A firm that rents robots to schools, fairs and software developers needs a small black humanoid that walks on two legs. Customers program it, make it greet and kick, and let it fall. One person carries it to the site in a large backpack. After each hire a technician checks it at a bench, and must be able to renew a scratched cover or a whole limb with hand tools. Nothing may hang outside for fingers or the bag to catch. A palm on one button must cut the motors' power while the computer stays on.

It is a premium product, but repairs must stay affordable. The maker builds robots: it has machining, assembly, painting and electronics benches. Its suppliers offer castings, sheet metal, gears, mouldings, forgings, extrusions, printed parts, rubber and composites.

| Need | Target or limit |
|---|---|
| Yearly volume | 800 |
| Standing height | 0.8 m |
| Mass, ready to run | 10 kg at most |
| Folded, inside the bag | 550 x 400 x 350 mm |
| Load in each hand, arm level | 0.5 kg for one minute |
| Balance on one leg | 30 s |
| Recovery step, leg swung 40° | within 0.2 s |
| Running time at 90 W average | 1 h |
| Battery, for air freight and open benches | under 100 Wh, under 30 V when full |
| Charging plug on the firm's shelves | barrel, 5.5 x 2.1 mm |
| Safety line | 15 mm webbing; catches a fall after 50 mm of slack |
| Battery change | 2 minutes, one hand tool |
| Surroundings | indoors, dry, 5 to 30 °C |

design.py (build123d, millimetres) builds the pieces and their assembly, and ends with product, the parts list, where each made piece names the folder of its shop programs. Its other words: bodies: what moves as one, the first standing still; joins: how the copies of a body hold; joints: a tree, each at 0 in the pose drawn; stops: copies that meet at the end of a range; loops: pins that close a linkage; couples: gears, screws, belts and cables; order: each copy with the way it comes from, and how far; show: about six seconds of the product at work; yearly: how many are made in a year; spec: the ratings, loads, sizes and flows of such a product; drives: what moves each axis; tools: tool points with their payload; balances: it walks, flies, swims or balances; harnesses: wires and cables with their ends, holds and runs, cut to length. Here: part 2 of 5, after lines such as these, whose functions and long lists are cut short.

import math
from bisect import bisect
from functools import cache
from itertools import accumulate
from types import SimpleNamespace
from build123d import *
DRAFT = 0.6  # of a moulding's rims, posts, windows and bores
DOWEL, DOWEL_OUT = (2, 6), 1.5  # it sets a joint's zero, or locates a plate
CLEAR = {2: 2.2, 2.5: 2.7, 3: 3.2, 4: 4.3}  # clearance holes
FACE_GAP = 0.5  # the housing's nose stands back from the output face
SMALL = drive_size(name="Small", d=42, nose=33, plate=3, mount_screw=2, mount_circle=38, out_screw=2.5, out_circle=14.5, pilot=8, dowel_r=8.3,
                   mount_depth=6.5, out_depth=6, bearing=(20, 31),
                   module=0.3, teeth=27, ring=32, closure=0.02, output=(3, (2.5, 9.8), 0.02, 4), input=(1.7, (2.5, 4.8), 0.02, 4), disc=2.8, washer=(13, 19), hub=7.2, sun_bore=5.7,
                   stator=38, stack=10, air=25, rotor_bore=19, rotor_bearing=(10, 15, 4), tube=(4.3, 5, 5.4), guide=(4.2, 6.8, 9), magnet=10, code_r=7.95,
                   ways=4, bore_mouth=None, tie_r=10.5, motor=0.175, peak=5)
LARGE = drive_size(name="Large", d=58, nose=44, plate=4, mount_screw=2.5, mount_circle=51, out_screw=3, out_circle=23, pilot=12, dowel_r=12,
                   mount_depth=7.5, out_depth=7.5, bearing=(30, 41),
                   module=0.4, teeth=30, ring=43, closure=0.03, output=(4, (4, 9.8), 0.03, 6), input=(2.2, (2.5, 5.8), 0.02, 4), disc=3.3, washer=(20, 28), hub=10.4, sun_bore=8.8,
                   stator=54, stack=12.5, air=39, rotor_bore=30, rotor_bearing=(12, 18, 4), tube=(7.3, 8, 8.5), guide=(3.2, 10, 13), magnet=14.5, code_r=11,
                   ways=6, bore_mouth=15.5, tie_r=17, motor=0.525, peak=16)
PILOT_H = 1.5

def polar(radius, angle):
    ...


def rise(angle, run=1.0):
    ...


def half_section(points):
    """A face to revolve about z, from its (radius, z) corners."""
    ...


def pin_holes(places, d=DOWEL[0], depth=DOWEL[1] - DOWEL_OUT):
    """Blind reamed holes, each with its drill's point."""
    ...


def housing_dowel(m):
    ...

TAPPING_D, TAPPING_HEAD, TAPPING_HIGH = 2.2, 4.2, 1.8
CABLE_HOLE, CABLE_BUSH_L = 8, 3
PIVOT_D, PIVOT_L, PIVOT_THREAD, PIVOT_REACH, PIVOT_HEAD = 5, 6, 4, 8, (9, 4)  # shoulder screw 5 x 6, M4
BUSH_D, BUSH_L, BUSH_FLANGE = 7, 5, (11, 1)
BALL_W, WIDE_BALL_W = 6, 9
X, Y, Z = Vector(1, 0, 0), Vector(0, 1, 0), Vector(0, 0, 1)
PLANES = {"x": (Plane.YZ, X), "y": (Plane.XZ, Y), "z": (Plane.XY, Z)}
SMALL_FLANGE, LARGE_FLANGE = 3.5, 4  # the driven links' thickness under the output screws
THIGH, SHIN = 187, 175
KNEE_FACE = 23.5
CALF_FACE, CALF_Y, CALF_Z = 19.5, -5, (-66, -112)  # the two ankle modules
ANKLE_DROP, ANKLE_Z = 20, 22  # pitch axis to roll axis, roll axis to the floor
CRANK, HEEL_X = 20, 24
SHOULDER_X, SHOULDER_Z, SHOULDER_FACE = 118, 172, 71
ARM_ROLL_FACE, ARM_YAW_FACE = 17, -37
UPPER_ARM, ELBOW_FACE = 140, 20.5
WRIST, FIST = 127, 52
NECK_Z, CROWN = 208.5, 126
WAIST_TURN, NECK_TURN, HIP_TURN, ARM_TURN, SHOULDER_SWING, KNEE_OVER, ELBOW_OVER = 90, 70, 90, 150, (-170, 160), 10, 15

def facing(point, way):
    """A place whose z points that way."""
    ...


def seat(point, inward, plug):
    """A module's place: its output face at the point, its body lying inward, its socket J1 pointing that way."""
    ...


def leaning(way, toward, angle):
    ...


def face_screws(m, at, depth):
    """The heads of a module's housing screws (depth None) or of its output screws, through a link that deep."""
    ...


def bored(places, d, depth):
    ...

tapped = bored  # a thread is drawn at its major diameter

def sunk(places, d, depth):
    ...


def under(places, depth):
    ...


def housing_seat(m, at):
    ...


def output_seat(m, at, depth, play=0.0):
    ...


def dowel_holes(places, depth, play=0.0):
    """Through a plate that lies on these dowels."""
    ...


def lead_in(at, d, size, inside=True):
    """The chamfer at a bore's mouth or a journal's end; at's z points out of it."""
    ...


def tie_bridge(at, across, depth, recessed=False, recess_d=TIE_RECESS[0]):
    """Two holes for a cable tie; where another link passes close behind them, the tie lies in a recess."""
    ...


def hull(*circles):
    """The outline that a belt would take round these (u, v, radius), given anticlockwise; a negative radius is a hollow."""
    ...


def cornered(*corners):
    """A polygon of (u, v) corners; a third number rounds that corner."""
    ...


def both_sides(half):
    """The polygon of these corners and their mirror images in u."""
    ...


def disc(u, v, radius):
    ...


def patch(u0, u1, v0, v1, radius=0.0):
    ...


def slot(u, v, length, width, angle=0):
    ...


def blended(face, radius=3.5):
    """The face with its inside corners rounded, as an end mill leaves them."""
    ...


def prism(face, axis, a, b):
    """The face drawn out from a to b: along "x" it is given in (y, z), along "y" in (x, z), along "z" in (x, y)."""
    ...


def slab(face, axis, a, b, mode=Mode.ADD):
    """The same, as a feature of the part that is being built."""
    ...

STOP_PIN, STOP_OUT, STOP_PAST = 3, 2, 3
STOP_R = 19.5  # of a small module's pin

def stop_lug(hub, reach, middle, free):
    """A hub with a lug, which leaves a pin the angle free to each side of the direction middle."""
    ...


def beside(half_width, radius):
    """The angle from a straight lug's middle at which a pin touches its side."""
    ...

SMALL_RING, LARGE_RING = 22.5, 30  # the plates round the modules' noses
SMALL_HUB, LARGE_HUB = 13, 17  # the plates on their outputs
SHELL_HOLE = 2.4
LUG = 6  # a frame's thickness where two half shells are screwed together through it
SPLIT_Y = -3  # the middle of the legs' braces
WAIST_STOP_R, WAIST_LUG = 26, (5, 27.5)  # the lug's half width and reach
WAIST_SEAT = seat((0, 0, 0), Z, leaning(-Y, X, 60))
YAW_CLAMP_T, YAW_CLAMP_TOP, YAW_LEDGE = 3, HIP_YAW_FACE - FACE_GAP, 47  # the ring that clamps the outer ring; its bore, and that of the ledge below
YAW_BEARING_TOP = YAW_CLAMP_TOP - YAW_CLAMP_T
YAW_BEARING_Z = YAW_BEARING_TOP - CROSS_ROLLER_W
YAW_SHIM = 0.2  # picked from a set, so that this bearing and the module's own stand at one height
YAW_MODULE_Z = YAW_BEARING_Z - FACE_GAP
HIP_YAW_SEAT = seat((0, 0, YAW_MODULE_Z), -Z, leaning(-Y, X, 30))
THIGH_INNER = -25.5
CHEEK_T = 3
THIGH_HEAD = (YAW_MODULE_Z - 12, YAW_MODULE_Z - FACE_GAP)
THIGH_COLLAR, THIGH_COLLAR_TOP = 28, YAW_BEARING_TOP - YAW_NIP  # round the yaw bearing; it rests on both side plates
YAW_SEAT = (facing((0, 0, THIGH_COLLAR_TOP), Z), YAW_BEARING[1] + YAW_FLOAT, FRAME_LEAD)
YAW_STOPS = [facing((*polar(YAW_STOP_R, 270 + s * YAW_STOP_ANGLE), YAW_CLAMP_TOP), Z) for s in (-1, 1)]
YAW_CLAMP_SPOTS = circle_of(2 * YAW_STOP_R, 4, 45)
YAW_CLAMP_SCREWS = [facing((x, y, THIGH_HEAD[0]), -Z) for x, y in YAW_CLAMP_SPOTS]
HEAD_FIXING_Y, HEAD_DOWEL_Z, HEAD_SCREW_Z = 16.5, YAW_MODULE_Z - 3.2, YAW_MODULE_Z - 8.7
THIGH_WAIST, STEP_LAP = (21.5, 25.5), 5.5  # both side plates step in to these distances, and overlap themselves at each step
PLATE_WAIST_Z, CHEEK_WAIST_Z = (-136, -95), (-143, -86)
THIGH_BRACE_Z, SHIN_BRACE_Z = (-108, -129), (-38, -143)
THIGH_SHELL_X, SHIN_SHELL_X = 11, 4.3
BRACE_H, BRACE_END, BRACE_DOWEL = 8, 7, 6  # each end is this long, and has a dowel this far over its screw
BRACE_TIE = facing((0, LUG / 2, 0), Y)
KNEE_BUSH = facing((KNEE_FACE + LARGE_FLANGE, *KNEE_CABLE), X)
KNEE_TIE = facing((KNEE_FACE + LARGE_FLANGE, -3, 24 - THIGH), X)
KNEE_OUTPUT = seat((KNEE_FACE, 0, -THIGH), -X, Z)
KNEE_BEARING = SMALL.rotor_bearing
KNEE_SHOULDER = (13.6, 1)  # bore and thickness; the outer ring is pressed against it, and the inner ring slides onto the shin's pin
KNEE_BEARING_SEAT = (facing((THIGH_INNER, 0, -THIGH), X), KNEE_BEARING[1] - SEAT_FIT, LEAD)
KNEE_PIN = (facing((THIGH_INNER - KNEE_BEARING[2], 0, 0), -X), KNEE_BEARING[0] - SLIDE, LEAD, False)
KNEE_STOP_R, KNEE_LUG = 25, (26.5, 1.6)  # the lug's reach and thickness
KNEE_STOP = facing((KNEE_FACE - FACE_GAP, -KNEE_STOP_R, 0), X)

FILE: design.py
def thigh_screws(s):
    x = KNEE_FACE + LARGE_FLANGE if s > 0 else THIGH_INNER - CHEEK_T
    return [facing((x, k * HEAD_FIXING_Y, HEAD_SCREW_Z), s * X) for k in (-1, 1)] + [facing((s * THIGH_WAIST[1], SPLIT_Y, z), s * X) for z in THIGH_BRACE_Z]


def head_dowels(s):
    return [facing((KNEE_FACE if s > 0 else THIGH_INNER, k * HEAD_FIXING_Y, HEAD_DOWEL_Z), s * X) for k in (-1, 1)]


def brace_dowel(s, half_length):
    return facing((s * half_length, 0, BRACE_DOWEL), s * X)


def brace_dowels(s, half_length, heights):
    return [Pos(0, SPLIT_Y, z) * brace_dowel(s, half_length) for z in heights]


def collar_outline():
    return patch(-THIGH_COLLAR, THIGH_COLLAR, -THIGH_COLLAR, THIGH_COLLAR, 12) - disc(0, 0, YAW_LEDGE / 2)


def make_thigh_head():
    with BuildPart() as head:
        slab(patch(THIGH_INNER, KNEE_FACE, -23.5, 23.5, 2), "z", *THIGH_HEAD)
        slab(collar_outline(), "z", THIGH_HEAD[1], THIGH_COLLAR_TOP)
        bored(YAW_SEAT[:1], YAW_SEAT[1], THIGH_COLLAR_TOP - YAW_BEARING_Z + YAW_SHIM)
        lead_in(*YAW_SEAT)
        slab(disc(0, 0, SMALL.d / 2 + 0.3), "z", THIGH_HEAD[0], YAW_MODULE_Z - SMALL.mount_z, Mode.SUBTRACT)
        housing_seat(SMALL, HIP_YAW_SEAT)
        bored(YAW_CLAMP_SCREWS, CLEAR[2.5], THIGH_COLLAR_TOP - THIGH_HEAD[0])
        tapped(under(thigh_screws(1)[:2], LARGE_FLANGE), 3, 6)
        tapped(under(thigh_screws(-1)[:2], CHEEK_T), 3, 7)
        pin_holes(head_dowels(1) + head_dowels(-1))
    return head.part


def make_yaw_clamp():
    """Four screws from below draw it down on the yaw bearing's outer ring. With these and the module's output screws undone, yoke and bearing lift off."""
    with BuildPart() as clamp:
        slab(collar_outline(), "z", YAW_BEARING_TOP, YAW_CLAMP_TOP)
        tapped([Pos(x, y, YAW_CLAMP_TOP) for x, y in YAW_CLAMP_SPOTS], 2.5, YAW_CLAMP_T)
        bored(YAW_STOPS, STOP_PIN, YAW_CLAMP_T)
    return clamp.part


def cheek_outline(knee):
    top = THIGH_HEAD[1] - 4
    return hull((HEAD_FIXING_Y, top, 4), (-HEAD_FIXING_Y, top, 4), (-HEAD_FIXING_Y, top - 7, 4), (-44, -105, -30), (0, -THIGH, knee), (25.5, 32 - THIGH, -20), (38, -105, -30), (HEAD_FIXING_Y, top - 7, 4))


def thigh_side(knee, inner, outer, waist):
    """A side plate with its window, stepped inward between the heights of its waist."""
    s, outline = math.copysign(1, inner), cheek_outline(knee) - hull((0, -71, 7), (-1, -75, 5.5))
    band = lambda more: patch(-THIGH, THIGH, waist[0] - more, waist[1] + more)
    slab(outline, "x", *sorted((inner, outer)))
    slab(outline & band(STEP_LAP), "x", *sorted((s * THIGH_WAIST[0], inner)))
    slab(band(0), "x", *sorted((s * THIGH_WAIST[1], outer)), Mode.SUBTRACT)
    dowel_holes(head_dowels(s) + brace_dowels(s, THIGH_WAIST[0], THIGH_BRACE_Z), LARGE_FLANGE)


def make_knee_plate():
    """The thigh's side that the knee module drives."""
    with BuildPart() as plate:
        free = 140
        lug = Pos(0, -THIGH) * stop_lug(LARGE_HUB / 2, KNEE_LUG[0], 180 - KNEE_OVER - STOP_PAST + free, free)
        slab(blended((cheek_outline(LARGE_HUB) + lug) & patch(-LARGE.d, LARGE.d, -2 * THIGH, PLATE_WAIST_Z[0] - STEP_LAP)), "x", KNEE_FACE, KNEE_FACE + KNEE_LUG[1])
        thigh_side(LARGE_HUB, KNEE_FACE, KNEE_FACE + LARGE_FLANGE, PLATE_WAIST_Z)
        output_seat(LARGE, KNEE_OUTPUT, LARGE_FLANGE)
        bored([KNEE_BUSH], CABLE_HOLE, LARGE_FLANGE)
        tie_bridge(KNEE_TIE, Y, LARGE_FLANGE, True)
        sunk(thigh_screws(1), 3, LARGE_FLANGE)
    return plate.part


def make_knee_cheek():
    """The thigh's side with the knee's support bearing."""
    with BuildPart() as cheek:
        thigh_side(LARGE_HUB - 3, THIGH_INNER, THIGH_INNER - CHEEK_T, CHEEK_WAIST_Z)
        slab(disc(0, -THIGH, KNEE_BEARING[1] / 2 + 3), "x", THIGH_INNER - KNEE_BEARING[2] - KNEE_SHOULDER[1], THIGH_INNER)
        bored(KNEE_BEARING_SEAT[:1], KNEE_BEARING_SEAT[1], KNEE_BEARING[2])
        bored(KNEE_BEARING_SEAT[:1], KNEE_SHOULDER[0], KNEE_BEARING[2] + KNEE_SHOULDER[1])
        lead_in(*KNEE_BEARING_SEAT)
        sunk(thigh_screws(-1), 3, LARGE_FLANGE)
    return cheek.part


def make_brace(half_length, holes, tied=False):
    """A screw and a dowel in each end set the two plates true to each other."""
    ends = [patch(*sorted((s * half_length, s * (half_length - BRACE_END))), 0, BRACE_DOWEL + DOWEL[0]) for s in (-1, 1)]
    with BuildPart() as brace:
        slab(blended(patch(-half_length, half_length, -BRACE_H / 2, BRACE_H / 2) + ends), "y", -LUG / 2, LUG / 2)
        tapped([facing((s * half_length, 0, 0), s * X) for s in (-1, 1)], 3, BRACE_END)
        pin_holes([brace_dowel(s, half_length) for s in (-1, 1)])
        bored([facing((x, LUG / 2, 0), Y) for x in (-holes, holes)], SHELL_HOLE, LUG)
        if tied:
            tie_bridge(BRACE_TIE, X, LUG)
    return brace.part


def make_thigh_brace():
    return make_brace(THIGH_WAIST[0], THIGH_SHELL_X, True)


def make_shin_brace():
    return make_brace(SHIN_INNER, SHIN_SHELL_X)


# Shin
KNEE_SEAT = seat((KNEE_FACE, 0, 0), -X, leaning(-Z, -Y, 30))
CALF_SEATS = [seat((CALF_FACE, CALF_Y, CALF_Z[0]), -X, leaning(Z, -Y, 30)), seat((-CALF_FACE, CALF_Y, CALF_Z[1]), X, leaning(-Z, -Y, 30))]
SHIN_INNER, SHIN_OUTER = CALF_FACE - SMALL.mount_z, CALF_FACE - FACE_GAP
CALF_RING = 25
FORK_R, FORK_T = 8.5, 4.8
CALF_NOTCH = (27.5, 7)  # for the plug of the cable between the two modules: its reach from a module's axis, and half its width
KNEE_BACK = KNEE_FACE - LARGE.length - FACE_GAP
shin_screws = lambda s: [facing((s * SHIN_OUTER, SPLIT_Y, z), s * X) for z in SHIN_BRACE_Z]
CRANK_STOP = (21, -75)  # radius and angle of a pin under each crank: it ends the toe's rise before the pushrod meets the pivot or the crank its dead centre
crank_stop = lambda s: Pos(0, CALF_Y, CALF_Z[s < 0]) * facing((s * SHIN_OUTER, *polar(*CRANK_STOP)), s * X)


def shin_plate(s, top):
    """What the shin's two plates share, up to the height top: one module's seat, room for the other's tail, and a prong of the ankle's fork."""
    other = CALF_Z[s > 0]
    outline = hull((CALF_Y - 17, top - 2, 2), (CALF_Y, CALF_Z[0], CALF_RING), (CALF_Y, CALF_Z[1], CALF_RING), (-39.5, 19 - SHIN, -30), (0, -SHIN, FORK_R), (38, 19 - SHIN, -30),
                   (CALF_Y, CALF_Z[1], CALF_RING - 1), (CALF_Y, CALF_Z[0], CALF_RING - 1), (5, top - 2, 2))
    notch = Pos(CALF_Y, other) * Rot(0, 0, 180 - s * 60) * patch(0, CALF_NOTCH[0], -CALF_NOTCH[1], CALF_NOTCH[1], 3.5)
    slab(outline - disc(CALF_Y, other, SMALL.d / 2 + 0.3) - notch, "x", *sorted((s * SHIN_INNER, s * SHIN_OUTER)))
    slab(disc(0, -SHIN, FORK_R - 1), "x", *sorted((s * SHIN_INNER, s * (SHIN_INNER + FORK_T))))
    housing_seat(SMALL, CALF_SEATS[s < 0])
    bored([crank_stop(s)], STOP_PIN, SMALL.plate)
    bored([facing((s * (SHIN_INNER + FORK_T), 0, -SHIN), s * X)], BUSH_D, FORK_T)


def shin_screw_holes(s):
    sunk(shin_screws(s), 3, SMALL.plate)
    bored(under(shin_screws(s), -8), 8.5, 8)
    dowel_holes(brace_dowels(s, SHIN_INNER, SHIN_BRACE_Z), 10)


KNEE_STEP = (-43, -LARGE.d / 2 - 0.5)  # where the plates step in from the knee to the calf


def knee_ring(more=0.0):
    return blended(disc(0, 0, LARGE_RING + more) + patch(CALF_Y - 18 - more, 7 + more, KNEE_STEP[0] - more, 0, 4), 3.5 - more)


def make_shin_plate():
    """Carries the knee module and the upper ankle module."""
    with BuildPart() as plate:
        shin_plate(1, KNEE_STEP[1])
        slab(knee_ring(), "x", KNEE_FACE - LARGE.mount_z, KNEE_FACE - FACE_GAP)
        housing_seat(LARGE, KNEE_SEAT)
        bored([KNEE_STOP], STOP_PIN, LARGE.plate)
        shin_screw_holes(1)
    return plate.part


def make_shin_cheek():
    """Carries the lower ankle module and the knee's support pin."""
    back = THIGH_INNER + FACE_GAP
    arm = hull((0, 0, 12), (CALF_Y - 16, KNEE_STEP[1] - 2, 2), (CALF_Y - 16, KNEE_STEP[0] + 2, 2), (2, KNEE_STEP[0] + 2, 2))
    with BuildPart() as cheek:
        shin_plate(-1, KNEE_STEP[1])
        slab(arm, "x", back, KNEE_BACK)
        slab(arm & patch(-LARGE.d, LARGE.d, *KNEE_STEP), "x", back, -SHIN_INNER)
        slab(disc(0, 0, KNEE_BEARING[0] / 2 + 0.7), "x", THIGH_INNER, back)
        slab(disc(0, 0, KNEE_PIN[1] / 2), "x", THIGH_INNER - KNEE_BEARING[2], back)
        lead_in(*KNEE_PIN)
        slab(patch(-19.5, -8.5, -52, -24, 3), "x", KNEE_BACK, -SHIN_INNER, Mode.SUBTRACT)  # the cable's way to the upper ankle module
        shin_screw_holes(-1)
    return cheek.part


# Ankle and foot: the cross has its origin on the pitch axis, the foot on the roll axis
PIVOT_GAP = BUSH_FLANGE[1] + 0.1  # the flange, and end play
CROSS_X, CROSS_Y, CROSS_TOP, CROSS_FOOT = SHIN_INNER - PIVOT_GAP, 11, 12, 7
CROSS_BOSS = (11.5, 2)  # five-sided, on its front
ANKLE_ROLL, ROLL_PAST = 15, 0.5  # so far past the roll's range, before a rod end binds, one of the cross's two toes lands on the clevis's floor
CROSS_TOES = (12, 9)  # their reach, and their width between the clevis's screws
CLEVIS_IN = CROSS_Y + PIVOT_GAP
HEEL_R, HEEL_END = 5, HEEL_X - WIDE_BALL_W / 2
SOLE_T, SOLE_EDGE, FOOT_T, CLEVIS_T, CLEVIS_W = 2.5, 0.5, 5, 5, 14
FOOT_TOP = SOLE_T + FOOT_T - ANKLE_Z
FOOT_W, TOE_Y, HEEL_Y = 23, -60, 46
TOE_ROUND, HEEL_ROUND = 21, 18
FOOT_INSET = (3.8, 7, 5)  # the plate lies inside its shell: at the sides, the toe and the heel
FOOT_SCREW_Y, FOOT_SEAT, FOOT_RECESS = (-34, 29), 2, 6.5  # two screws from below draw the shell onto the plate
SOLE_HOLE = 7.5  # under each of the foot's six screws, so that its shell can be renewed with the sole left on
CRANK_OUTPUT = seat((0, 0, 0), -X, Z)
CRANK_T, CRANK_HUB, CRANK_TIP = 4, SMALL_HUB - 2, 4
CRANK_LOW = CRANK_STOP[1] + beside(CRANK_HUB, CRANK_STOP[0]) - math.degrees(math.asin((CRANK_HUB - CRANK_TIP) / CRANK))  # its angle when its flank lies on the pin
CRANK_X = CALF_FACE + CRANK_T + BALL_W / 2
pitch_pivots = [facing((s * CROSS_X, 0, 0), s * X) for s in (1, -1)]
roll_pivots = [facing((0, s * CROSS_Y, 0), s * Y) for s in (1, -1)]
clevis_screws = [facing((x, y, FOOT_TOP - FOOT_T), -Z) for x in (-9, 9) for y in (-6.5, 6.5)]
foot_shell_screws = [facing((0, y, FOOT_TOP - FOOT_SEAT), -Z) for y in FOOT_SCREW_Y]


def make_crank():
    with BuildPart() as crank:
        slab(hull((0, 0, CRANK_HUB), (CRANK, 0, CRANK_TIP)), "x", 0, SMALL_FLANGE)
        slab(disc(CRANK, 0, 2.8), "x", 0, CRANK_T)
        output_seat(SMALL, CRANK_OUTPUT, SMALL_FLANGE)
        tapped([facing((CRANK_T, CRANK, 0), X)], 3, CRANK_T)
    return crank.part


def make_ankle_cross():
    reach, width = CROSS_TOES
    toe = [(CROSS_FOOT, 3), (CROSS_FOOT, 0, 4.5), (reach, CROSS_FOOT - reach), (reach, -CROSS_FOOT)]
    floors = [Rot(0, 0, s * (ANKLE_ROLL + ROLL_PAST)) * patch(-CLEVIS_W, CLEVIS_W, FOOT_TOP, FOOT_TOP + CLEVIS_T) for s in (-1, 1)]
    with BuildPart() as cross:
        slab(cornered((CROSS_X, -7, 3), (CROSS_X, CROSS_TOP, 7), (-CROSS_X, CROSS_TOP, 7), (-CROSS_X, -7, 3), (-CROSS_FOOT, -15, 4.5), (-CROSS_FOOT, -ANKLE_DROP), (CROSS_FOOT, -ANKLE_DROP),
                      (CROSS_FOOT, -15, 4.5)), "y", -CROSS_Y, CROSS_Y)
        slab(disc(0, -ANKLE_DROP, CROSS_FOOT), "y", -CROSS_Y, CROSS_Y)
        slab(Pos(0, -ANKLE_DROP) * (both_sides(toe) - floors), "y", -width / 2, width / 2)
        with BuildSketch(Plane.XZ.offset(CROSS_Y)):
            RegularPolygon(CROSS_BOSS[0], 5, rotation=90)
            fillet(vertices(), 2.5)
        extrude(amount=CROSS_BOSS[1])
        tapped(pitch_pivots, PIVOT_THREAD, PIVOT_REACH + 2)
        tapped([Pos(0, 0, -ANKLE_DROP) * roll_pivots[0]], PIVOT_THREAD, 2 * CROSS_Y)
    return cross.part


def make_ankle_clevis():
    """Two lugs for the roll pivots; the rear one goes on up to the bar for the pushrods."""
    base, heel = FOOT_TOP + CLEVIS_T, CRANK + HEEL_R
    lug = disc(0, 0, FORK_R - 1) + cornered((-CLEVIS_W, FOOT_TOP), (CLEVIS_W, FOOT_TOP), (CLEVIS_W, base), (FORK_R - 1.5, 2), (1.5 - FORK_R, 2), (-CLEVIS_W, base))
    post = cornered((-CLEVIS_W, FOOT_TOP), (CLEVIS_W, FOOT_TOP), (CLEVIS_W, base), (8, -1, 4), (8, ANKLE_DROP - 4, 3), (HEEL_END, ANKLE_DROP - 4), (HEEL_END, ANKLE_DROP + 4),
                    (-HEEL_END, ANKLE_DROP + 4), (-HEEL_END, ANKLE_DROP - 4), (-8, ANKLE_DROP - 4, 3), (-8, -1, 4), (-CLEVIS_W, base))
    with BuildPart() as clevis:
        slab(patch(-CLEVIS_W, CLEVIS_W, FOOT_TOP, base), "y", -CLEVIS_IN - FORK_T, heel - 1)
        slab(lug, "y", -CLEVIS_IN - FORK_T, -CLEVIS_IN)
        slab(lug, "y", CLEVIS_IN, CLEVIS_IN + FORK_T)
        slab(post, "y", CRANK - 4, heel - 1)
        bored([facing((0, heel, 0), Y)], BUSH_D, heel + CLEVIS_IN + FORK_T)
        bored([facing((0, heel, 0), Y)], PIVOT_HEAD[0] + 1, heel - CLEVIS_IN - FORK_T)
        tapped([facing((s * HEEL_END, CRANK, ANKLE_DROP), s * X) for s in (1, -1)], 3, 9)
        tapped(under(clevis_screws, FOOT_T), 3, CLEVIS_T)
    return clevis.part


def foot_outline(side, toe, heel):
    """The shell's rim, less these amounts."""
    ends = [(TOE_Y + toe + TOE_ROUND - side, TOE_ROUND - side), (HEEL_Y - heel - HEEL_ROUND + side, HEEL_ROUND - side)]
    return hull(*[(s * (FOOT_W - side - r), y, r) for s in (1, -1) for y, r in ends[::s]])


def make_foot():
    with BuildPart() as foot:
        slab(foot_outline(*FOOT_INSET), "z", FOOT_TOP - FOOT_T, FOOT_TOP)
        sunk(clevis_screws, 3, FOOT_T)
        bored(under(foot_shell_screws, FOOT_SEAT - FOOT_T), FOOT_RECESS, FOOT_T - FOOT_SEAT)
        bored(foot_shell_screws, CLEAR[2.5], FOOT_SEAT)
    return foot.part


def sole_outline():
    return foot_outline(SOLE_EDGE, SOLE_EDGE, SOLE_EDGE)


def make_sole():
    with BuildPart() as sole:
        slab(sole_outline(), "z", 0, SOLE_T)
        bored([facing((at.position.X, at.position.Y, 0), -Z) for at in clevis_screws + foot_shell_screws], SOLE_HOLE, SOLE_T)
    return sole.part


# Torso: its origin is on the waist module's output face
SIDE_X, SIDE_Y = (36, 41), (-18, 30)
GUARD_Y, GUARD_Z = 46.5, (74, 116)  # the sides reach back past the pack, and take a fall from the hatch
FLOOR_TOP, DECK_Z = LARGE.mount_z, (140, 145)
SHOULDER_PLATE = SHOULDER_FACE - SMALL.mount_z
STANDOFF_AF, STANDOFF_THREAD = 5.5, 8
NECK_POSTS = [(x, y) for x in (-20.5, 20.5) for y in (-14, 14)]
NECK_OUTPUT = seat((0, 0, 0), -Z, -Y)
NECK_SEAT = Pos(0, 0, NECK_Z) * NECK_OUTPUT
STANDOFF_L = NECK_Z - SMALL.mount_z - DECK_Z[1]
SIDE_MID = sum(SIDE_X) / 2
CARRIER_Z, TRAY_Z, BACK_Z = (61.5, 128), (64, 126), 44
shoulder_pitch_seat = lambda s: seat((s * SHOULDER_FACE, 0, SHOULDER_Z), -s * X, leaning(-Y, s * Z, 60))
floor_screws = lambda s: [facing((s * SIDE_MID, y, FACE_GAP), -Z) for y in (-12, 0, 12)]
deck_screws = lambda s: [facing((s * SIDE_MID, y, DECK_Z[1]), Z) for y in (-10, 6, 22)]
shoulder_screws = lambda s: [facing((s * (SHOULDER_FACE - FACE_GAP), y, sum(DECK_Z) / 2), s * X) for y in (-10, 0, 10)]
SHOULDER_FOOT = (12, 5.5)  # the shoulder plate stands on the deck with a foot this long and high
foot_screws = lambda s: [facing((s * (SHOULDER_PLATE - 7.5), y, DECK_Z[0]), -Z) for y in (-5, 5)]
floor_dowels = lambda s: [facing((s * SIDE_MID, y, FLOOR_TOP), -Z) for y in (-6, 6)]
deck_dowels = lambda s: [facing((s * SIDE_MID, y, DECK_Z[0]), Z) for y in (-2, 14)]
WAIST_STOPS = [facing((*polar(WAIST_STOP_R, 90 + s * (WAIST_TURN + STOP_PAST + beside(WAIST_LUG[0], WAIST_STOP_R))), FACE_GAP), -Z) for s in (1, -1)]
NECK_RING, NECK_STOP_R = 24, 21
TETHER_W, TETHER_END, TETHER_EYE = 32, 53, (44.5, 20, 7)  # the neck plate reaches out of the back, with an eye for a strap or hook: its y, length and width
TETHER_ROOT = (20, 29)  # inside the shell, the plate narrows to its tongue between these two y
NECK_STOP = facing((0, NECK_STOP_R, NECK_Z - FACE_GAP), Z)
shoulder_stop = lambda s: Pos(0, 0, SHOULDER_Z) * facing((s * (SHOULDER_FACE - FACE_GAP), *polar(STOP_R, 180 + sum(SHOULDER_SWING) / 2)), s * X)
TURNED = Rot(0, 0, 180)
carrier_seats = lambda s: [facing((s * SIDE_MID, SIDE_Y[0], z), -Y) for z in CARRIER_Z]
back_seats = lambda s: [facing((s * SIDE_MID, SIDE_Y[1], BACK_Z), Y), facing((s * 46, SIDE_Y[1], sum(DECK_Z) / 2), Y)]
tray_seats = lambda s: [facing((s * SIDE_MID, SIDE_Y[1], z), Y) for z in TRAY_Z]
DECK_TIE = facing((-8, -14, DECK_Z[1]), Z)
HATCH_SEAT = facing((0, SIDE_Y[1], sum(DECK_Z) / 2), Y)


def make_torso_floor():
    with BuildPart() as floor:
        slab(blended(disc(0, 0, LARGE_RING) + patch(-SIDE_X[1] - 1, SIDE_X[1] + 1, -18, 18, 4)), "z", FACE_GAP, FLOOR_TOP)
        housing_seat(LARGE, WAIST_SEAT)
        sunk(floor_screws(1) + floor_screws(-1), 2.5, LARGE.plate)
        dowel_holes(floor_dowels(1) + floor_dowels(-1), LARGE.plate)
        bored(WAIST_STOPS, STOP_PIN, LARGE.plate)
    return floor.part


def make_torso_side():
    front, back = SIDE_Y
    with BuildPart() as side:
        slab(cornered((front, FLOOR_TOP), (17, FLOOR_TOP), (back, BACK_Z - 10, 8), (back, GUARD_Z[0], 3.5), (GUARD_Y, GUARD_Z[0] + 4, 2), (GUARD_Y, GUARD_Z[1] - 4, 2), (back, GUARD_Z[1], 3.5),
                      (back, DECK_Z[0]), (front, DECK_Z[0])), "x", *SIDE_X)
        for window in (cornered((front + 6, 17, 4), (14, 17, 4), (19, 34, 4), (19, 55, 4), (front + 6, 55, 4)), patch(front + 6, back - 8, 68, 122, 5)):
            slab(window, "x", *SIDE_X, Mode.SUBTRACT)
        tapped(under(floor_screws(1), LARGE.plate) + under(deck_screws(1), DECK_Z[1] - DECK_Z[0]) + carrier_seats(1) + back_seats(1)[:1] + tray_seats(1), 2.5, 8)
        pin_holes(floor_dowels(1) + deck_dowels(1))
    return side.part


def make_torso_deck():
    front, back = SIDE_Y
    with BuildPart() as deck:
        slab(cornered((-SHOULDER_PLATE, -14), (-45, front), (45, front), (SHOULDER_PLATE, -14), (SHOULDER_PLATE, 14), (51, back, 4), (-51, back, 4), (-SHOULDER_PLATE, 14)), "z", *DECK_Z)
        for window in (blended(patch(-32, 32, -10.2, 9, 3) + patch(-14, 14, 0, 20, 4), 1), patch(-53, -44, -10, 13, 4), patch(44, 53, -10, 13, 4)):
            slab(window, "z", *DECK_Z, Mode.SUBTRACT)
        sunk([facing((x, y, DECK_Z[0]), -Z) for x, y in NECK_POSTS], 3, DECK_Z[1] - DECK_Z[0])
        tapped([HATCH_SEAT], 2.5, 8)
        tie_bridge(DECK_TIE, X, DECK_Z[1] - DECK_Z[0])
        for s in (-1, 1):
            sunk(deck_screws(s), 2.5, DECK_Z[1] - DECK_Z[0])
            sunk(foot_screws(s), 3, DECK_Z[1] - DECK_Z[0])
            dowel_holes(deck_dowels(s), DECK_Z[1] - DECK_Z[0])
            tapped(under(shoulder_screws(s), SMALL.plate), 2.5, 7)
            tapped(back_seats(s)[1:], 2.5, 8)
    return deck.part


def make_shoulder_plate():
    """It has holes for dowel and stop pin of both sides."""
    length, high = SHOULDER_FOOT
    with BuildPart() as plate:
        slab(hull((0, SHOULDER_Z, SMALL_RING), (-13, DECK_Z[0] + 2, 3), (13, DECK_Z[0] + 2, 3)), "x", SHOULDER_PLATE, SHOULDER_FACE - FACE_GAP)
        slab(patch(-14, 14, DECK_Z[1], DECK_Z[1] + high), "x", SHOULDER_PLATE - length, SHOULDER_PLATE)
        housing_seat(SMALL, shoulder_pitch_seat(1))
        dowel_holes([TURNED * shoulder_pitch_seat(-1) * housing_dowel(SMALL)], SMALL.plate)
        bored([shoulder_stop(1), TURNED * shoulder_stop(-1)], STOP_PIN, SMALL.plate)
        sunk(shoulder_screws(1), 2.5, SMALL.plate)
        tapped(under(foot_screws(1), DECK_Z[1] - DECK_Z[0]), 3, high)
    return plate.part


def make_neck_plate():
    top, edge = NECK_Z - FACE_GAP, [(25, -18.5, 4.5), (25, TETHER_ROOT[0], 4.5), (TETHER_W / 2, TETHER_ROOT[1]), (TETHER_W / 2, TETHER_END, 9)]
    with BuildPart() as plate:
        slab(blended(disc(0, 0, NECK_RING) + both_sides(edge)), "z", NECK_Z - SMALL.mount_z, top)
        slab(slot(0, *TETHER_EYE), "z", NECK_Z - SMALL.mount_z, top, Mode.SUBTRACT)
        housing_seat(SMALL, NECK_SEAT)
        bored([NECK_STOP], STOP_PIN, SMALL.plate)
        sunk([facing((x, y, top), Z) for x, y in NECK_POSTS], 3, SMALL.plate)
    return plate.part


def make_standoff():
    with BuildPart() as standoff:
        with BuildSketch():
            RegularPolygon(STANDOFF_AF / 2, 6, major_radius=False)
        extrude(amount=STANDOFF_L)
        tapped([facing((0, 0, 0), -Z), facing((0, 0, STANDOFF_L), Z)], 3, STANDOFF_THREAD)
    return standoff.part


# Arm: bracket, shoulder frame and arm frame have their origin in the shoulder's centre
SHOULDER_OUT = SHOULDER_X - SHOULDER_FACE - STOP_OUT
STOP_HUB, STOP_REACH, STOP_FLANGE = 14, 21, SMALL_FLANGE + STOP_OUT  # these links stand on a hub, and the pin runs under them
COLLAR_DISC, COLLAR_SCREW = STOP_REACH, 16.5

BRACKET_BACK = ARM_ROLL_FACE + SMALL_FLANGE
BRACKET_RIBS = (SMALL_FLANGE + 3 - SHOULDER_OUT, BRACKET_BACK + 5.5)  # x and y to which the ribs on its two legs stand
BRACKET_POCKET, BRACKET_CHANNEL = SMALL.out_circle / 2 + 4, 7  # between the ribs, for screws' heads and cable
BRACKET_HEEL = (25.7, 3.7)  # where it turns in the torso's shell, its back is rounded: radius and length
BRACKET_CABLE = facing((8.5 - SHOULDER_OUT, BRACKET_BACK, 0), Y)
BRACKET_TIE = facing((-25, BRACKET_BACK, 0), Y)
SHOULDER_TIE = facing((0, -14, ARM_YAW_FACE + STOP_FLANGE), Z)
BACK_COVER_SCREWS = [(-25, z) for z in (-10, 10)]
CAP_SCREWS = [(x, -29.5) for x in (-16, 16)]
SHOULDER_PITCH_OUTPUT = seat((-SHOULDER_OUT - STOP_OUT, 0, 0), -X, Z)
SHOULDER_ROLL_SEAT = seat((0, ARM_ROLL_FACE, 0), -Y, leaning(-Z, X, 60))
ARM_YAW_OUTPUT = seat((0, 0, ARM_YAW_FACE), -Z, -Y)
ARM_YAW_SEAT = seat((0, 0, ARM_YAW_FACE), -Z, leaning(Y, -X, 45))
ELBOW_SEAT = seat((ELBOW_FACE, 0, -UPPER_ARM), -X, Z)
ELBOW_OUTPUT = seat((ELBOW_FACE, 0, 0), -X, Z)
ELBOW_HUB, ELBOW_LUG = SMALL_HUB - 2, 17  # the forearm link goes on this far past its axis
ARM_STOP = facing((0, STOP_R, ARM_YAW_FACE - FACE_GAP), Z)
ELBOW_STOP = Pos(0, 0, -UPPER_ARM) * facing((ELBOW_FACE - FACE_GAP, *polar(STOP_R, 90 + ELBOW_OVER + STOP_PAST + beside(ELBOW_HUB, STOP_R))), X)
SLEEVE_R, SLEEVE_X = (21.3, 23.8), 10  # the curved wall beside the yaw module, and where it ends
MODULE_LIFT = SMALL.mount_z + PILOT_H + 0.3  # the module goes in from the side, this far below its seat
SLEEVE_FLOOR = ARM_YAW_FACE - SMALL.length - MODULE_LIFT - 0.2
SLEEVE_END = SLEEVE_FLOOR - 4.5
BEAM_X, BEAM_W = 7, 9  # the beam from there to the elbow, where it ends in a saddle round the module
BEAM_TIE = facing((BEAM_X, 0, -95), -X)
ARM_SCREWS = [(x, -110) for x in (-9, 1.5)]
FOREARM_PLATE = (23, 26.5)
CRANKED_Y, CRANKED_END = (-2, 8), -52  # the forearm link is deeper where it steps in
FOREARM_SCREWS = [(0, z) for z in (-58, -106)]
FOREARM_Y, TANG_W, TANG_L = (0, LUG), 6, 18
HAND_SCREW_Z = -WRIST - 10


def make_shoulder_bracket():
    """Both legs are channels, whose ribs meet in the corner: they carry a blow on the shoulder into the torso."""
    inner, (rib_x, rib_y), (heel_r, heel) = SMALL_FLANGE - SHOULDER_OUT, BRACKET_RIBS, BRACKET_HEEL
    leg = lambda a, b: disc(0, 0, SMALL_HUB) + patch(a, b, -SMALL_HUB, SMALL_HUB)
    ribs = lambda a, b, corner=0.0: leg(a, b) - disc(0, 0, BRACKET_POCKET) - patch(a, b, -BRACKET_CHANNEL, BRACKET_CHANNEL, corner)
    with BuildPart() as bracket:
        slab(ribs(-SHOULDER_OUT, 0), "y", BRACKET_BACK, rib_y)
        slab(patch(0, 2 * rib_y, -SMALL_HUB, SMALL_HUB) - disc(0, 0, heel_r), "x", -SHOULDER_OUT, heel - SHOULDER_OUT, Mode.SUBTRACT)
        slab(blended(disc(0, 0, COLLAR_DISC) + patch(0, BRACKET_BACK, -SMALL_HUB, SMALL_HUB), 6.5) & patch(-SMALL.d, BRACKET_BACK, -SMALL.d, SMALL.d), "x", -SHOULDER_OUT, inner)
        slab(leg(-SHOULDER_OUT, 0), "y", ARM_ROLL_FACE, BRACKET_BACK)
        slab(ribs(0, ARM_ROLL_FACE, 6.5), "x", inner, rib_x)
        slab(blended(stop_lug(STOP_HUB, STOP_REACH - 0.5, 180, (SHOULDER_SWING[1] - SHOULDER_SWING[0]) / 2 + STOP_PAST)), "x", -SHOULDER_OUT - STOP_OUT, -SHOULDER_OUT)
        output_seat(SMALL, SHOULDER_PITCH_OUTPUT, STOP_FLANGE)
        output_seat(SMALL, SHOULDER_ROLL_SEAT, SMALL_FLANGE)
        bored([BRACKET_CABLE], CABLE_HOLE, SMALL_FLANGE + 1.5)
        tie_bridge(BRACKET_TIE, Z, SMALL_FLANGE)
        tapped([facing((inner, 0, s * COLLAR_SCREW), X) for s in (-1, 1)], 2, SMALL_FLANGE)
        tapped([facing((x, rib_y, z), Y) for x, z in BACK_COVER_SCREWS], 2, 4.5)
    return bracket.part


def make_shoulder_frame():
    front, back, low, top = ARM_ROLL_FACE - SMALL.mount_z, ARM_ROLL_FACE - FACE_GAP, ARM_YAW_FACE + STOP_OUT, ARM_YAW_FACE + STOP_FLANGE
    w, hub = CAP_SCREWS[1][0] + 3, stop_lug(SMALL_HUB, STOP_REACH, 90, ARM_TURN + STOP_PAST)
    with BuildPart() as frame:
        slab(blended(disc(0, 0, SMALL_RING) + patch(-w, w, low, 0), 4.5), "y", front, back)
        slab(blended(hub), "z", ARM_YAW_FACE, top)
        slab(patch(-SMALL_HUB, SMALL_HUB, 0, back), "z", low, top)
        housing_seat(SMALL, SHOULDER_ROLL_SEAT)
        output_seat(SMALL, ARM_YAW_OUTPUT, STOP_FLANGE)
        tie_bridge(SHOULDER_TIE, X, STOP_FLANGE, True)
        bored([facing((x, back, z), Y) for x, z in CAP_SCREWS], SHELL_HOLE, SMALL.plate)
    return frame.part


def sleeve_outline(more=0.0):
    return disc(0, 0, SLEEVE_R[1] + more) & patch(SLEEVE_X - more, SMALL.d, -SMALL.d, SMALL.d)


def make_arm_frame():
    """A curved wall runs down beside the yaw module to a floor, and a solid beam from there to the elbow's plate."""
    top, x0, x1, z = ARM_YAW_FACE - FACE_GAP, ELBOW_FACE - SMALL.mount_z, ELBOW_FACE - FACE_GAP, ARM_SCREWS[0][1]
    elbow = blended(disc(0, -UPPER_ARM, SMALL_RING) + patch(-BEAM_W, BEAM_W, -UPPER_ARM, SLEEVE_FLOOR), 5.5)
    root = blended(patch(-SMALL.d, SMALL.d, SLEEVE_END, SLEEVE_FLOOR) + patch(-BEAM_W, BEAM_W, SLEEVE_END - 10, SLEEVE_END), 5.2)
    with BuildPart() as frame:
        slab(sleeve_outline(), "z", SLEEVE_END, top)
        slab(disc(0, 0, SLEEVE_R[0]), "z", SLEEVE_FLOOR, top, Mode.SUBTRACT)
        slab(disc(0, 0, SLEEVE_R[1]), "z", top - SMALL.plate, top)
        slab(elbow, "x", x0, x1)
        add(prism(root, "x", SLEEVE_X, x1) & prism(sleeve_outline(), "z", -UPPER_ARM, SLEEVE_END))
        slab((elbow & patch(-SMALL.d, SMALL.d, -UPPER_ARM, 0)) - disc(0, -UPPER_ARM, SLEEVE_R[0]), "x", BEAM_X, x0)
        slab(patch(ARM_SCREWS[0][0] - 3.5, BEAM_X, z - 3.5, z + 3.5), "y", -LUG / 2, LUG / 2)
        housing_seat(SMALL, ARM_YAW_SEAT)
        housing_seat(SMALL, ELBOW_SEAT)
        bored([ARM_STOP, ELBOW_STOP], STOP_PIN, SMALL.plate)
        tie_bridge(BEAM_TIE, Y, x1 - BEAM_X)
        bored([facing((x, LUG / 2, z), Y) for x, z in ARM_SCREWS], SHELL_HOLE, LUG)
    return frame.part


def make_forearm_link():
    x0, x1, hub, end = *FOREARM_PLATE, ELBOW_HUB, -WRIST - TANG_L
    with BuildPart() as link:
        slab(cornered((x0, ELBOW_LUG), (ELBOW_FACE, ELBOW_LUG), (ELBOW_FACE, -hub), (x0, -hub - 6, 5), (x0, -28.5, 4.2), (-TANG_W, -45, 6), (-TANG_W, end, 2), (TANG_W, end, 2), (TANG_W, -50, 6), (x1, -31, 5), (x1, hub)), "y", -hub, hub)
        slab(blended(hull((0, 0, hub), (LUG / 2, -23, CRANKED_Y[1] - LUG / 2)) + patch(*CRANKED_Y, end, -23) + patch(-hub, hub, 0, ELBOW_LUG)), "x", -TANG_W, x1, Mode.INTERSECT)
        for y in zip(CRANKED_Y, FOREARM_Y):
            slab(patch(-x1, x1, end, CRANKED_END), "y", *sorted(y), Mode.SUBTRACT)
        output_seat(SMALL, ELBOW_OUTPUT, x1 - ELBOW_FACE)
        bored([facing((x, FOREARM_Y[1], z), Y) for x, z in FOREARM_SCREWS], SHELL_HOLE, LUG)
        tapped([facing((0, FOREARM_Y[1], HAND_SCREW_Z), Y)], 3, LUG)
    return link.part


# ---------------------------------------------------------------- skin
# A body is lofted through rows (z, half width or both sides' x, front y, back y, n). n says how full the section is: 2 an ellipse, 6 nearly square;
# a pair gives front and back, a third number the -x corner. An end (depth, kx, ky) is rounded down to those shares of its row.
# The shells are moulded. Each is an outside, which the mould's cavity forms, less a room, which is its core.
WALL, SEAM, ROOM = 1.8, 0.3, 0.3  # walls, side seams
SKIN_DRAFT, END_DRAFT = 2.5, 1  # of the skin at a seam, and of a closed end; flanks that would be parallel lean so
SHUT_OFF, OVERHANG = 3.5, 7  # the core goes on past an open end, and leans there
PAST = 0.4  # a half body starts this far beyond its seam
FAR, DEEP = 400, 60
ALL = (-FAR, FAR)
FRONT, WHOLE, BACK = -1, 0, 1
ALONG_FRONT = Plane((0, 0, 0), x_dir=X, z_dir=-Y)
POST_D, BOSS_D, HEAD_POST_D, HEAD_HOLE, PILOT_HOLE = 5.4, 4.4, 7.2, 4.8, 1.75
WIDE = {2: 2.4, 2.2: 2.7, 2.5: 2.9}  # clearance holes in plastics, ISO 273 medium
CREASE_W, CREASE_DEPTH, BOSS_TAPER = 1, 0.6, 10  # of the lines sunk into the skin; of the bosses on it
VENT_W, VENT_PITCH = 2.2, 5  # slots in the backs and undersides let air rise past the drives
SHELL_SCREW, LONG_SCREW, SHORT_SCREW, SHELL_BITE = 13, 9.5, 6.5, 5.5
POST_SEAT = 2
CORNER = 0.9  # the radius in a corner between walls
DOME_RADII = (56, 9.5)  # of a dome's crown and of its rim


def section(side, z, x0, x1, y0, y1, n_front, n_back, n_corner, lean=0.0):
    """A whole section, or its front or back half, whose flanks lean in from the seam."""
    root, deep = ((y0 + y1) / 2, (y1 - y0) / 2) if side == WHOLE else (y1 if side == FRONT else y0, y1 - y0)
    points = []
    for k in range(32) if side == WHOLE else range(-8, 9):
        s, c = math.sin(k * math.pi / 16), math.cos(k * math.pi / 16)
        n = n_front if c < 0 and side == WHOLE else n_back if s > 0 else n_corner
        reach = (abs(s) ** n + abs(c) ** n) ** (-1 / n)
        out = abs(side) * deep * c * reach
        half = (x1 - x0) / 2 - rise(SKIN_DRAFT, out) * (1 - c * reach)
        points.append(Vector((x0 + x1) / 2 + half * s * reach, root + (side or 1) * deep * c * reach, z + lean * out))
    if side == WHOLE:
        return Wire([Edge.make_spline(points, periodic=True, parameters=list(range(33)))])
    return Wire([Edge.make_spline(points, parameters=list(range(17))), Edge.make_line(points[-1], points[0])])


def between(a, b, z):
    """The row at z, on the straight line through two others."""
    return [u + (v - u) * (z - a[0]) / (b[0] - a[0]) for u, v in zip(a, b)]


def rounded(side, row, next_row, depth, kx, ky):
    out = []
    for f in (0.1, 0.25, 0.4, 0.55, 0.7, 0.82, 0.92, 0.98, 1):
        z, x0, x1, y0, y1, *rest = between(row, next_row, row[0] + depth * (1 - math.sqrt((1 - f * f) / 0.99)))
        fx, fy, middle, root = kx + (1 - kx) * f, ky + (1 - ky) * f, (x0 + x1) / 2, (y1, (y0 + y1) / 2, y0)[side + 1]
        out.append([z, *(middle + (x - middle) * fx for x in (x0, x1)), *(root + (y - root) * fy for y in (y0, y1)), *rest[:-1], math.copysign(rise(SHUT_OFF, 1 - f), depth)])
    return out


def even(rows):
    """Rows at even steps, on curves that follow the given ones and never overshoot them."""
    steps = [math.hypot(b[0] - a[0], max(abs(v - u) for u, v in zip(a[1:5], b[1:5]))) for a, b in zip(rows, rows[1:])]
    rates = [[(v - u) / h for u, v in zip(a, b)] for a, b, h in zip(rows, rows[1:], steps)]
    slopes = [rates[0], *([2 * p * q / (p + q) if p * q > 0 else 0 for p, q in zip(a, b)] for a, b in zip(rates, rates[1:])), rates[-1]]
    run, count, out = [0, *accumulate(steps)], min(max(round(sum(steps) / 5), 26), 60), []
    for i in range(count):
        s = i * run[-1] / (count - 1)
        k = min(bisect(run, s) - 1, len(steps) - 1)
        t, h = (s - run[k]) / steps[k], steps[k]
        out.append([(1 + 2 * t) * (1 - t) ** 2 * a + t * (1 - t) ** 2 * h * p + t * t * (3 - 2 * t) * b + t * t * (t - 1) * h * q for a, b, p, q in zip(rows[k], rows[k + 1], slopes[k], slopes[k + 1])])
    return [out[0], *([(a + 4 * b + c) / 6 for a, b, c in zip(*three)] for three in zip(out, out[1:], out[2:])), out[-1]]


def full_row(side, z, x, y0, y1, n):
    front, back, *corner = n if isinstance(n, tuple) else (n, n)
    own = front if side == FRONT else back
    return [z, *(x if isinstance(x, tuple) else (-x, x)), y0, y1, front, own, *(corner or [own]), 0.0]


def body(rows, side, wall=0.0, start=None, end=None, seam=0.0, at=Plane.XY):
    """The solid through the rows or, with a wall, the room in it. An end that is None stays open; "flat" closes it square.
    A half body is widest at y = seam or, where that is None, at each row's own edge."""
    rows = [full_row(side, *row) for row in rows]
    near = [(rows[max(k - 1, 0)], rows[min(k + 1, len(rows) - 1)]) for k in range(len(rows))]
    inward = lambda k, i: (1 if i % 2 else -1) * wall * math.hypot(1, (near[k][1][i] - near[k][0][i]) / (near[k][1][0] - near[k][0][0]))
    root = {FRONT: 4, BACK: 3}.get(side)
    place = lambda k, i: rows[k][i] + inward(k, i) if i != root else (rows[k][i] if seam is None else seam) - side * PAST * (2 if wall else 1)
    rows = [[row[0], *(place(k, i) for i in range(1, 5)), *row[5:]] for k, row in enumerate(rows)]
    for way, how in ((1, start), (-1, end)):
        first, second, *rest = rows[::way]
        if how:
            ends = [[first[0] + way * wall, *between(first, second, first[0] + way * wall * (how == "flat"))[1:-1], way * rise(END_DRAFT)]]
        else:
            ends = [[*between(first, second, first[0] - way * OVERHANG)[:-1], way * rise(SHUT_OFF)]] * bool(wall) + [[*first[:-1], way * rise(DRAFT)]]
        if isinstance(how, tuple):
            ends = rounded(side, ends[0], second, way * (how[0] - wall), *how[1:])
        rows = [*ends, second, *rest][::way]
    return Solid.make_loft([at * section(side, *row) for row in even(rows)])


def oval(size, more, y, angle):
    """An outline (half width, foot, top, n) that faces the front, drawn forward from y. It is larger by more there, and widens by the angle."""
    half, foot, top, n = size
    outline = lambda y_, more_: ALONG_FRONT * section(WHOLE, *full_row(WHOLE, -y_, half + more_, foot - more_, top + more_, n))
    return Solid.make_loft([outline(y, more), outline(-DEEP, more + rise(angle, DEEP + y))], ruled=True)


def stepped(shape, wall, y):
    """The body that shape(wall) gives, sunk by a crease's depth in front of y."""
    return [shape(wall) & block(ALL, (y + wall, FAR), ALL), shape(wall + CREASE_DEPTH) & block(ALL, (-FAR, y + wall), ALL)]


def peg(at, d, z0, z1, angle=0.0):
    """Along at's z, and d across at z0; it widens by the angle toward z1."""
    base, length = Plane((0, 0, z0), z_dir=Z * (z1 - z0)), abs(z1 - z0)
    return at * (Solid.make_cone(d / 2, d / 2 + rise(angle, length), length, base) if angle else Solid.make_cylinder(d / 2, length, base))


def tapered(face, axis, a, b, angle=DRAFT):
    """A prism that has the face's size at a, and widens by the angle toward b."""
    solid, way = prism(face, axis, a, b), PLANES[axis][1]
    return solid.draft([f for f in solid.faces() if abs(f.normal_at().dot(way)) < 0.5], Plane(way * a, z_dir=way * (a - b)), angle)


def barrel(radius, x0, x1, z, edge):
    """A joint's drum about x, with rounded rims."""
    drum = peg(Plane((0, 0, z), x_dir=Z, z_dir=X).location, 2 * radius, x0, x1)
    return drum.fillet(edge, drum.edges().filter_by(GeomType.CIRCLE))


def spindle(at, d, z0, z1):
    """The core of a round opening that lies in the seam. Its ends are cones, on which the cavity shuts."""
    return at * Solid.revolve(half_section([(0, z0 - d / 8), (d / 2, z0), (d / 2, z1), (0, z1 + d / 8)]).face(), 360, Axis.Z)


def side_boss(at, d, x, high, less=0.0):
    """A low round boss along at's z, standing high over the skin at x; with less, the room in it."""
    boss = peg(at, d - 2 * less, x + high - less, x - 4 * WALL, BOSS_TAPER)
    return boss.fillet(high, [max(boss.edges().filter_by(GeomType.CIRCLE), key=lambda e: (e.arc_center - at.position).length)])


def joint_bosses(side, size, x, z=0.0, less=0.0):
    """One on each side of a joint; they lean with the skin."""
    return [side_boss(facing((0, 0, z), leaning(s * X, side * Y, END_DRAFT)), size[0], x, size[1], less) for s in (-1, 1)]


def dome(size, at, less=0.0):
    """A cap about at's z, of this radius and height; with less, the room under it."""
    (radius, height), (crown, rim) = (v - less for v in size), (r - less for r in DOME_RADII)
    with BuildPart() as cap:
        with BuildSketch(Plane.XZ) as half:
            with Locations((0, height - crown)):
                Circle(crown)
            with Locations((0, -crown / 2)):
                Rectangle(radius, FAR, align=(Align.MIN, Align.MIN), mode=Mode.INTERSECT)
            fillet(half.vertices().group_by(Axis.X)[-1].sort_by(Axis.Y)[-1], rim)
        revolve(axis=Axis.Z)
        add(block(ALL, ALL, (-FAR, -0.5 - less)), mode=Mode.SUBTRACT)
    return at * cap.part


def block(x, y, z):
    return Solid.make_box(x[1] - x[0], y[1] - y[0], z[1] - z[0], Plane((x[0], y[0], z[0])))


def beyond(side, y):
    """All that lies past the rim of a front or back shell."""
    return block(ALL, sorted((y, -side * FAR)), ALL)


def narrowing(side, x0, x1, angle=DRAFT):
    """All from x0 to x1 at the seam, narrowing by the angle toward a shell's crown."""
    less = rise(angle, DEEP)
    return prism(cornered((x0 - less, -side * DEEP), (x1 + less, -side * DEEP), (x1 - less, side * DEEP), (x0 + less, side * DEEP)), "z", -FAR, FAR)


def clamping(side, spots, y0, y1, bite=SHELL_BITE):
    """A half shell's posts, core pins and recesses for tapping screws from behind, which clamp a frame's lug from y0 to y1 between both halves."""
    head, places = y0 + SHELL_SCREW - bite, [facing((x, 0, z), Y) for x, z in spots]
    if side == FRONT:
        return [peg(at, BOSS_D, y0, -DEEP, DRAFT) for at in places], [peg(at, PILOT_HOLE, y0 + 0.2, y0 - bite - 1.5) for at in places], []
    return standing([at * Pos(0, 0, y1) for at in places], head - y1, WIDE[TAPPING_D])


def clamp_screws(spots, y0, bite=SHELL_BITE):
    return [facing((x, y0 + SHELL_SCREW - bite, z), Y) for x, z in spots]


def standing(places, seat_t, hole, head=HEAD_HOLE):
    """The same for screws that hold a shell down on a frame's face."""
    return ([peg(at, head + HEAD_POST_D - HEAD_HOLE, 0, DEEP, DRAFT) for at in places], [peg(at, hole, -0.2, seat_t) for at in places], [peg(at, head, seat_t, DEEP, DRAFT) for at in places])


def vents(columns, length, *banks, axis="y", start=12):
    """Slots through a shell's back: columns at these x, and banks of rows, each given as its first row's place and the count."""
    return [tapered(slot(x, first + k * VENT_PITCH, length, VENT_W - ROOM), axis, start, math.copysign(DEEP, start)) for x in columns for first, count in banks for k in range(count)]


def skin(pull, outside, room, parted, posts=(), pins=(), cuts=(), openings=(), slides=()):
    """A shell as its mould sees it. The cavity leaves along the pull and forms the outside, with its cuts. The core stands on what is parted off,
    and forms the room with its posts and pins, and the openings that face it. Each slide is the steel that it takes up, and its way out."""
    with BuildPart() as shape:
        add(outside, clean=False)
        add(parted, clean=False, mode=Mode.SUBTRACT)
        if cuts:
            add(cuts, clean=False, mode=Mode.SUBTRACT)
    with BuildPart() as core:
        add(room, clean=False)
        if posts:
            add(posts, clean=False, mode=Mode.SUBTRACT)
        if pins:
            add(pins, clean=False)
    return SimpleNamespace(pull=pull, outside=shape.part, room=core.part, parted=parted, openings=list(openings), slides=list(slides))


def hollow(shell):
    with BuildPart() as piece:
        add(shell.outside, clean=False)
        for steel in (shell.room, *shell.openings):
            add(steel, clean=False, mode=Mode.SUBTRACT)
    return piece.part


# Head: its origin is on the neck module's output face
HEAD_ROWS = [(25, 21.5, -31.5, 21.8, (2.3, 2)), (29.5, 24.8, -37.5, 26, (2.5, 2)), (37, 29.3, -41.5, 32, (2.7, 2)), (47, 33.8, -43.8, 37.5, (2.8, 2.1)), (63, 39, -45.5, 43, (2.8, 2.2)),
             (80, 41, -45.5, 46, (2.8, 2.2)), (CROWN, 41, -45.5, 46, (2.8, 2.2))]
HEAD_END = (41, 0, 0)
FACE, FACE_Y, VISOR_T, VISOR_PLAY = (29.5, 31, 104.5, (1.9, 2.9)), -34, 1.5, 0.2  # the visor's outline, and the plate on which it is bonded
RIM_Y = -28  # a step sets off the rim round the face
NECK_D, NECK_TOP = 37, 31
GUSSET_TOP = 42  # the neck's front wall goes on up, and braces the upright
UPRIGHT_Y, HEAD_LUG, HEAD_CUP = (-17, -12), (-LUG, 0), (6, 9)  # the shells' screws go through the floors of four cups: bore and outside
HEAD_SCREWS = [(s * x, z) for x, z in ((15, 47), (23, 92)) for s in (-1, 1)]
CAMERA_Z, CAMERA_BOARD, CAMERA_PITCH, CAMERA_STAND = 72, (32, 26, 1.2), (26, 20), 6
CAMERA_WINDOW = (34, 20)  # in the plate behind the visor
HEAD_TIE = facing((0, UPRIGHT_Y[1], 44), Y)
CAMERA_SPOTS = [(s * CAMERA_PITCH[0] / 2, CAMERA_Z + s * CAMERA_PITCH[1] / 2) for s in (-1, 1)]


@cache
def head_body(side, wall=0.0):
    return body(HEAD_ROWS, side, wall, "flat", HEAD_END)


def head_skin(side):
    """The seam runs over the crown."""
    posts, pins, cuts = clamping(side, HEAD_SCREWS, *HEAD_LUG)
    if side == FRONT:
        cuts += [oval(FACE, VISOR_PLAY, FACE_Y, END_DRAFT), prism(slot(0, CAMERA_Z, *CAMERA_WINDOW), "y", FACE_Y - 1, FACE_Y + WALL + 1)]
        posts.append(oval(FACE, VISOR_PLAY + WALL, FACE_Y + WALL, END_DRAFT))
    neck = spindle(Location(), NECK_D + 2, HEAD_ROWS[0][0] - 2, NECK_TOP + 2)
    outside = stepped(lambda wall: head_body(side, wall), 0, RIM_Y) if side == FRONT else head_body(side)
    return skin(side * Y, outside, [head_body(side, WALL), neck], beyond(side, max(side, 0) * SEAM - SEAM), posts, pins, cuts)


def make_head_shell(side):
    return hollow(head_skin(side))


def visor_skin():
    room = head_body(FRONT, CREASE_DEPTH + VISOR_T) & oval(FACE, -VISOR_T, FACE_Y + 1, -END_DRAFT)
    room = room.fillet(CORNER, room.faces().sort_by(Axis.Y)[0].outer_wire().edges())
    return skin(-Y, head_body(FRONT, CREASE_DEPTH) & oval(FACE, 0, FACE_Y + 0.5, -END_DRAFT), room, beyond(FRONT, FACE_Y))


def make_visor():
    """One unbroken glossy face, smoked so dark that it looks black; the camera sees through it. Its skirt is bonded in the head's recess."""
    return hollow(visor_skin())


def make_head_carrier():
    """The neck, and the upright for camera and head shells. Its inside is."""
    r = NECK_D / 2
    with BuildPart() as carrier:
        revolve(half_section([(0, 0), (r, 0), (r, GUSSET_TOP), (r - 2, GUSSET_TOP), (r - 2, SMALL_FLANGE), (0, SMALL_FLANGE)]), Axis.Z)
        slab(cornered((NECK_D, NECK_TOP), (10, NECK_TOP), (UPRIGHT_Y[1], GUSSET_TOP), (NECK_D, GUSSET_TOP)), "x", -r, r, Mode.SUBTRACT)
        slab(stop_lug(r - 1, NECK_STOP_R + 2, 90, NECK_TURN + STOP_PAST), "z", 0, SMALL_FLANGE)
        slab(cornered((-7, SMALL_FLANGE), (7, SMALL_FLANGE), (7, NECK_TOP), (21, 43, 4), (29, 98, 5), (-29, 98, 5), (-21, 43, 4), (-7, NECK_TOP)), "y", *UPRIGHT_Y)
        slab(patch(-9, 9, 54, 86, 3), "y", *UPRIGHT_Y, Mode.SUBTRACT)
        for x, z in CAMERA_SPOTS:
            slab(disc(x, z, POST_D / 2), "y", UPRIGHT_Y[0] - CAMERA_STAND, UPRIGHT_Y[0])
        for x, z in HEAD_SCREWS:
            slab(disc(x, z, HEAD_CUP[1] / 2), "y", UPRIGHT_Y[1], HEAD_LUG[1])
            slab(disc(x, z, HEAD_CUP[0] / 2), "y", UPRIGHT_Y[0], HEAD_LUG[0], Mode.SUBTRACT)
        bored([facing((x, UPRIGHT_Y[0] - CAMERA_STAND, z), -Y) for x, z in CAMERA_SPOTS], PILOT_HOLE, 7)
        bored([facing((x, HEAD_LUG[1], z), Y) for x, z in HEAD_SCREWS], WIDE[TAPPING_D], LUG)
        tie_bridge(HEAD_TIE, X, LUG)
        output_seat(SMALL, NECK_OUTPUT, SMALL_FLANGE, ROOM)
        bored(face_screws(SMALL, NECK_OUTPUT, SMALL_FLANGE), WIDE[SMALL.out_screw], SMALL_FLANGE)
    return carrier.part


TORSO_ROWS = [(-2.5, 45, -37, 37, 2.9), (4, 53, -43, 43, 3.1), (12, 60.5, -48, 47, 3.3), (23, 66, -51, 50, 3.5), (45, 69, -53, 52, 3.5), (95, 72.5, -54, 52, 3.5), (140, 75.8, -54, 52, 3.5),
              (172, 76, -51, 50, 3.3), (188, 75, -46, 46, 3), (199, 68.5, -40, 41, 2.6), (209, 51, -32.5, 34, 2.3), (214.5, 35, -27, 27.5, 2.1), (218, 25.5, -23.3, 23.5, 2), (221.5, 22, -21.7, 21.7, 2),
              (225, 21.2, -21.2, 21.2, 2)]
TORSO_BACK = max(row[3] for row in TORSO_ROWS)
TORSO_SCREWS = [(s * x, z) for x, z in ((54, 30), (60, 118)) for s in (-1, 1)]
NECK_SCREWS = [(-32, 208.5), (32, 208.5)]  # these two go in from the front
COLLAR_R = 26
LIGHT_Z, LIGHT, LIGHT_BOARD, LIGHT_PITCH = 162, (26, 4), (46, 14), 38
LIGHT_Y, LIGHT_FLANGE_Y, LIGHT_FRONT = -45.5, (-50, -49), -52.6  # the light board's front; the bar's flange, and its face
HATCH_X, HATCH_Z, BUTTON_Y = 40, (54, 150), 48  # hatch, buttons, charging socket
BUTTON_X, BUTTON_Z, BUTTON_D, STOP_BUTTON_D, BUTTON_SEAT = 29, 166, 12, 16, 2.5
SPEAKER_AT, SPEAKER_D, SPEAKER_Y = (0, 34), 28, 46


@cache
def torso_body(side, wall=0.0):
    return body(TORSO_ROWS, side, wall, "flat")


def hatch_outline(more=0.0):
    return patch(-HATCH_X - more, HATCH_X + more, HATCH_Z[0] - more, HATCH_Z[1] + more, 4 + more)
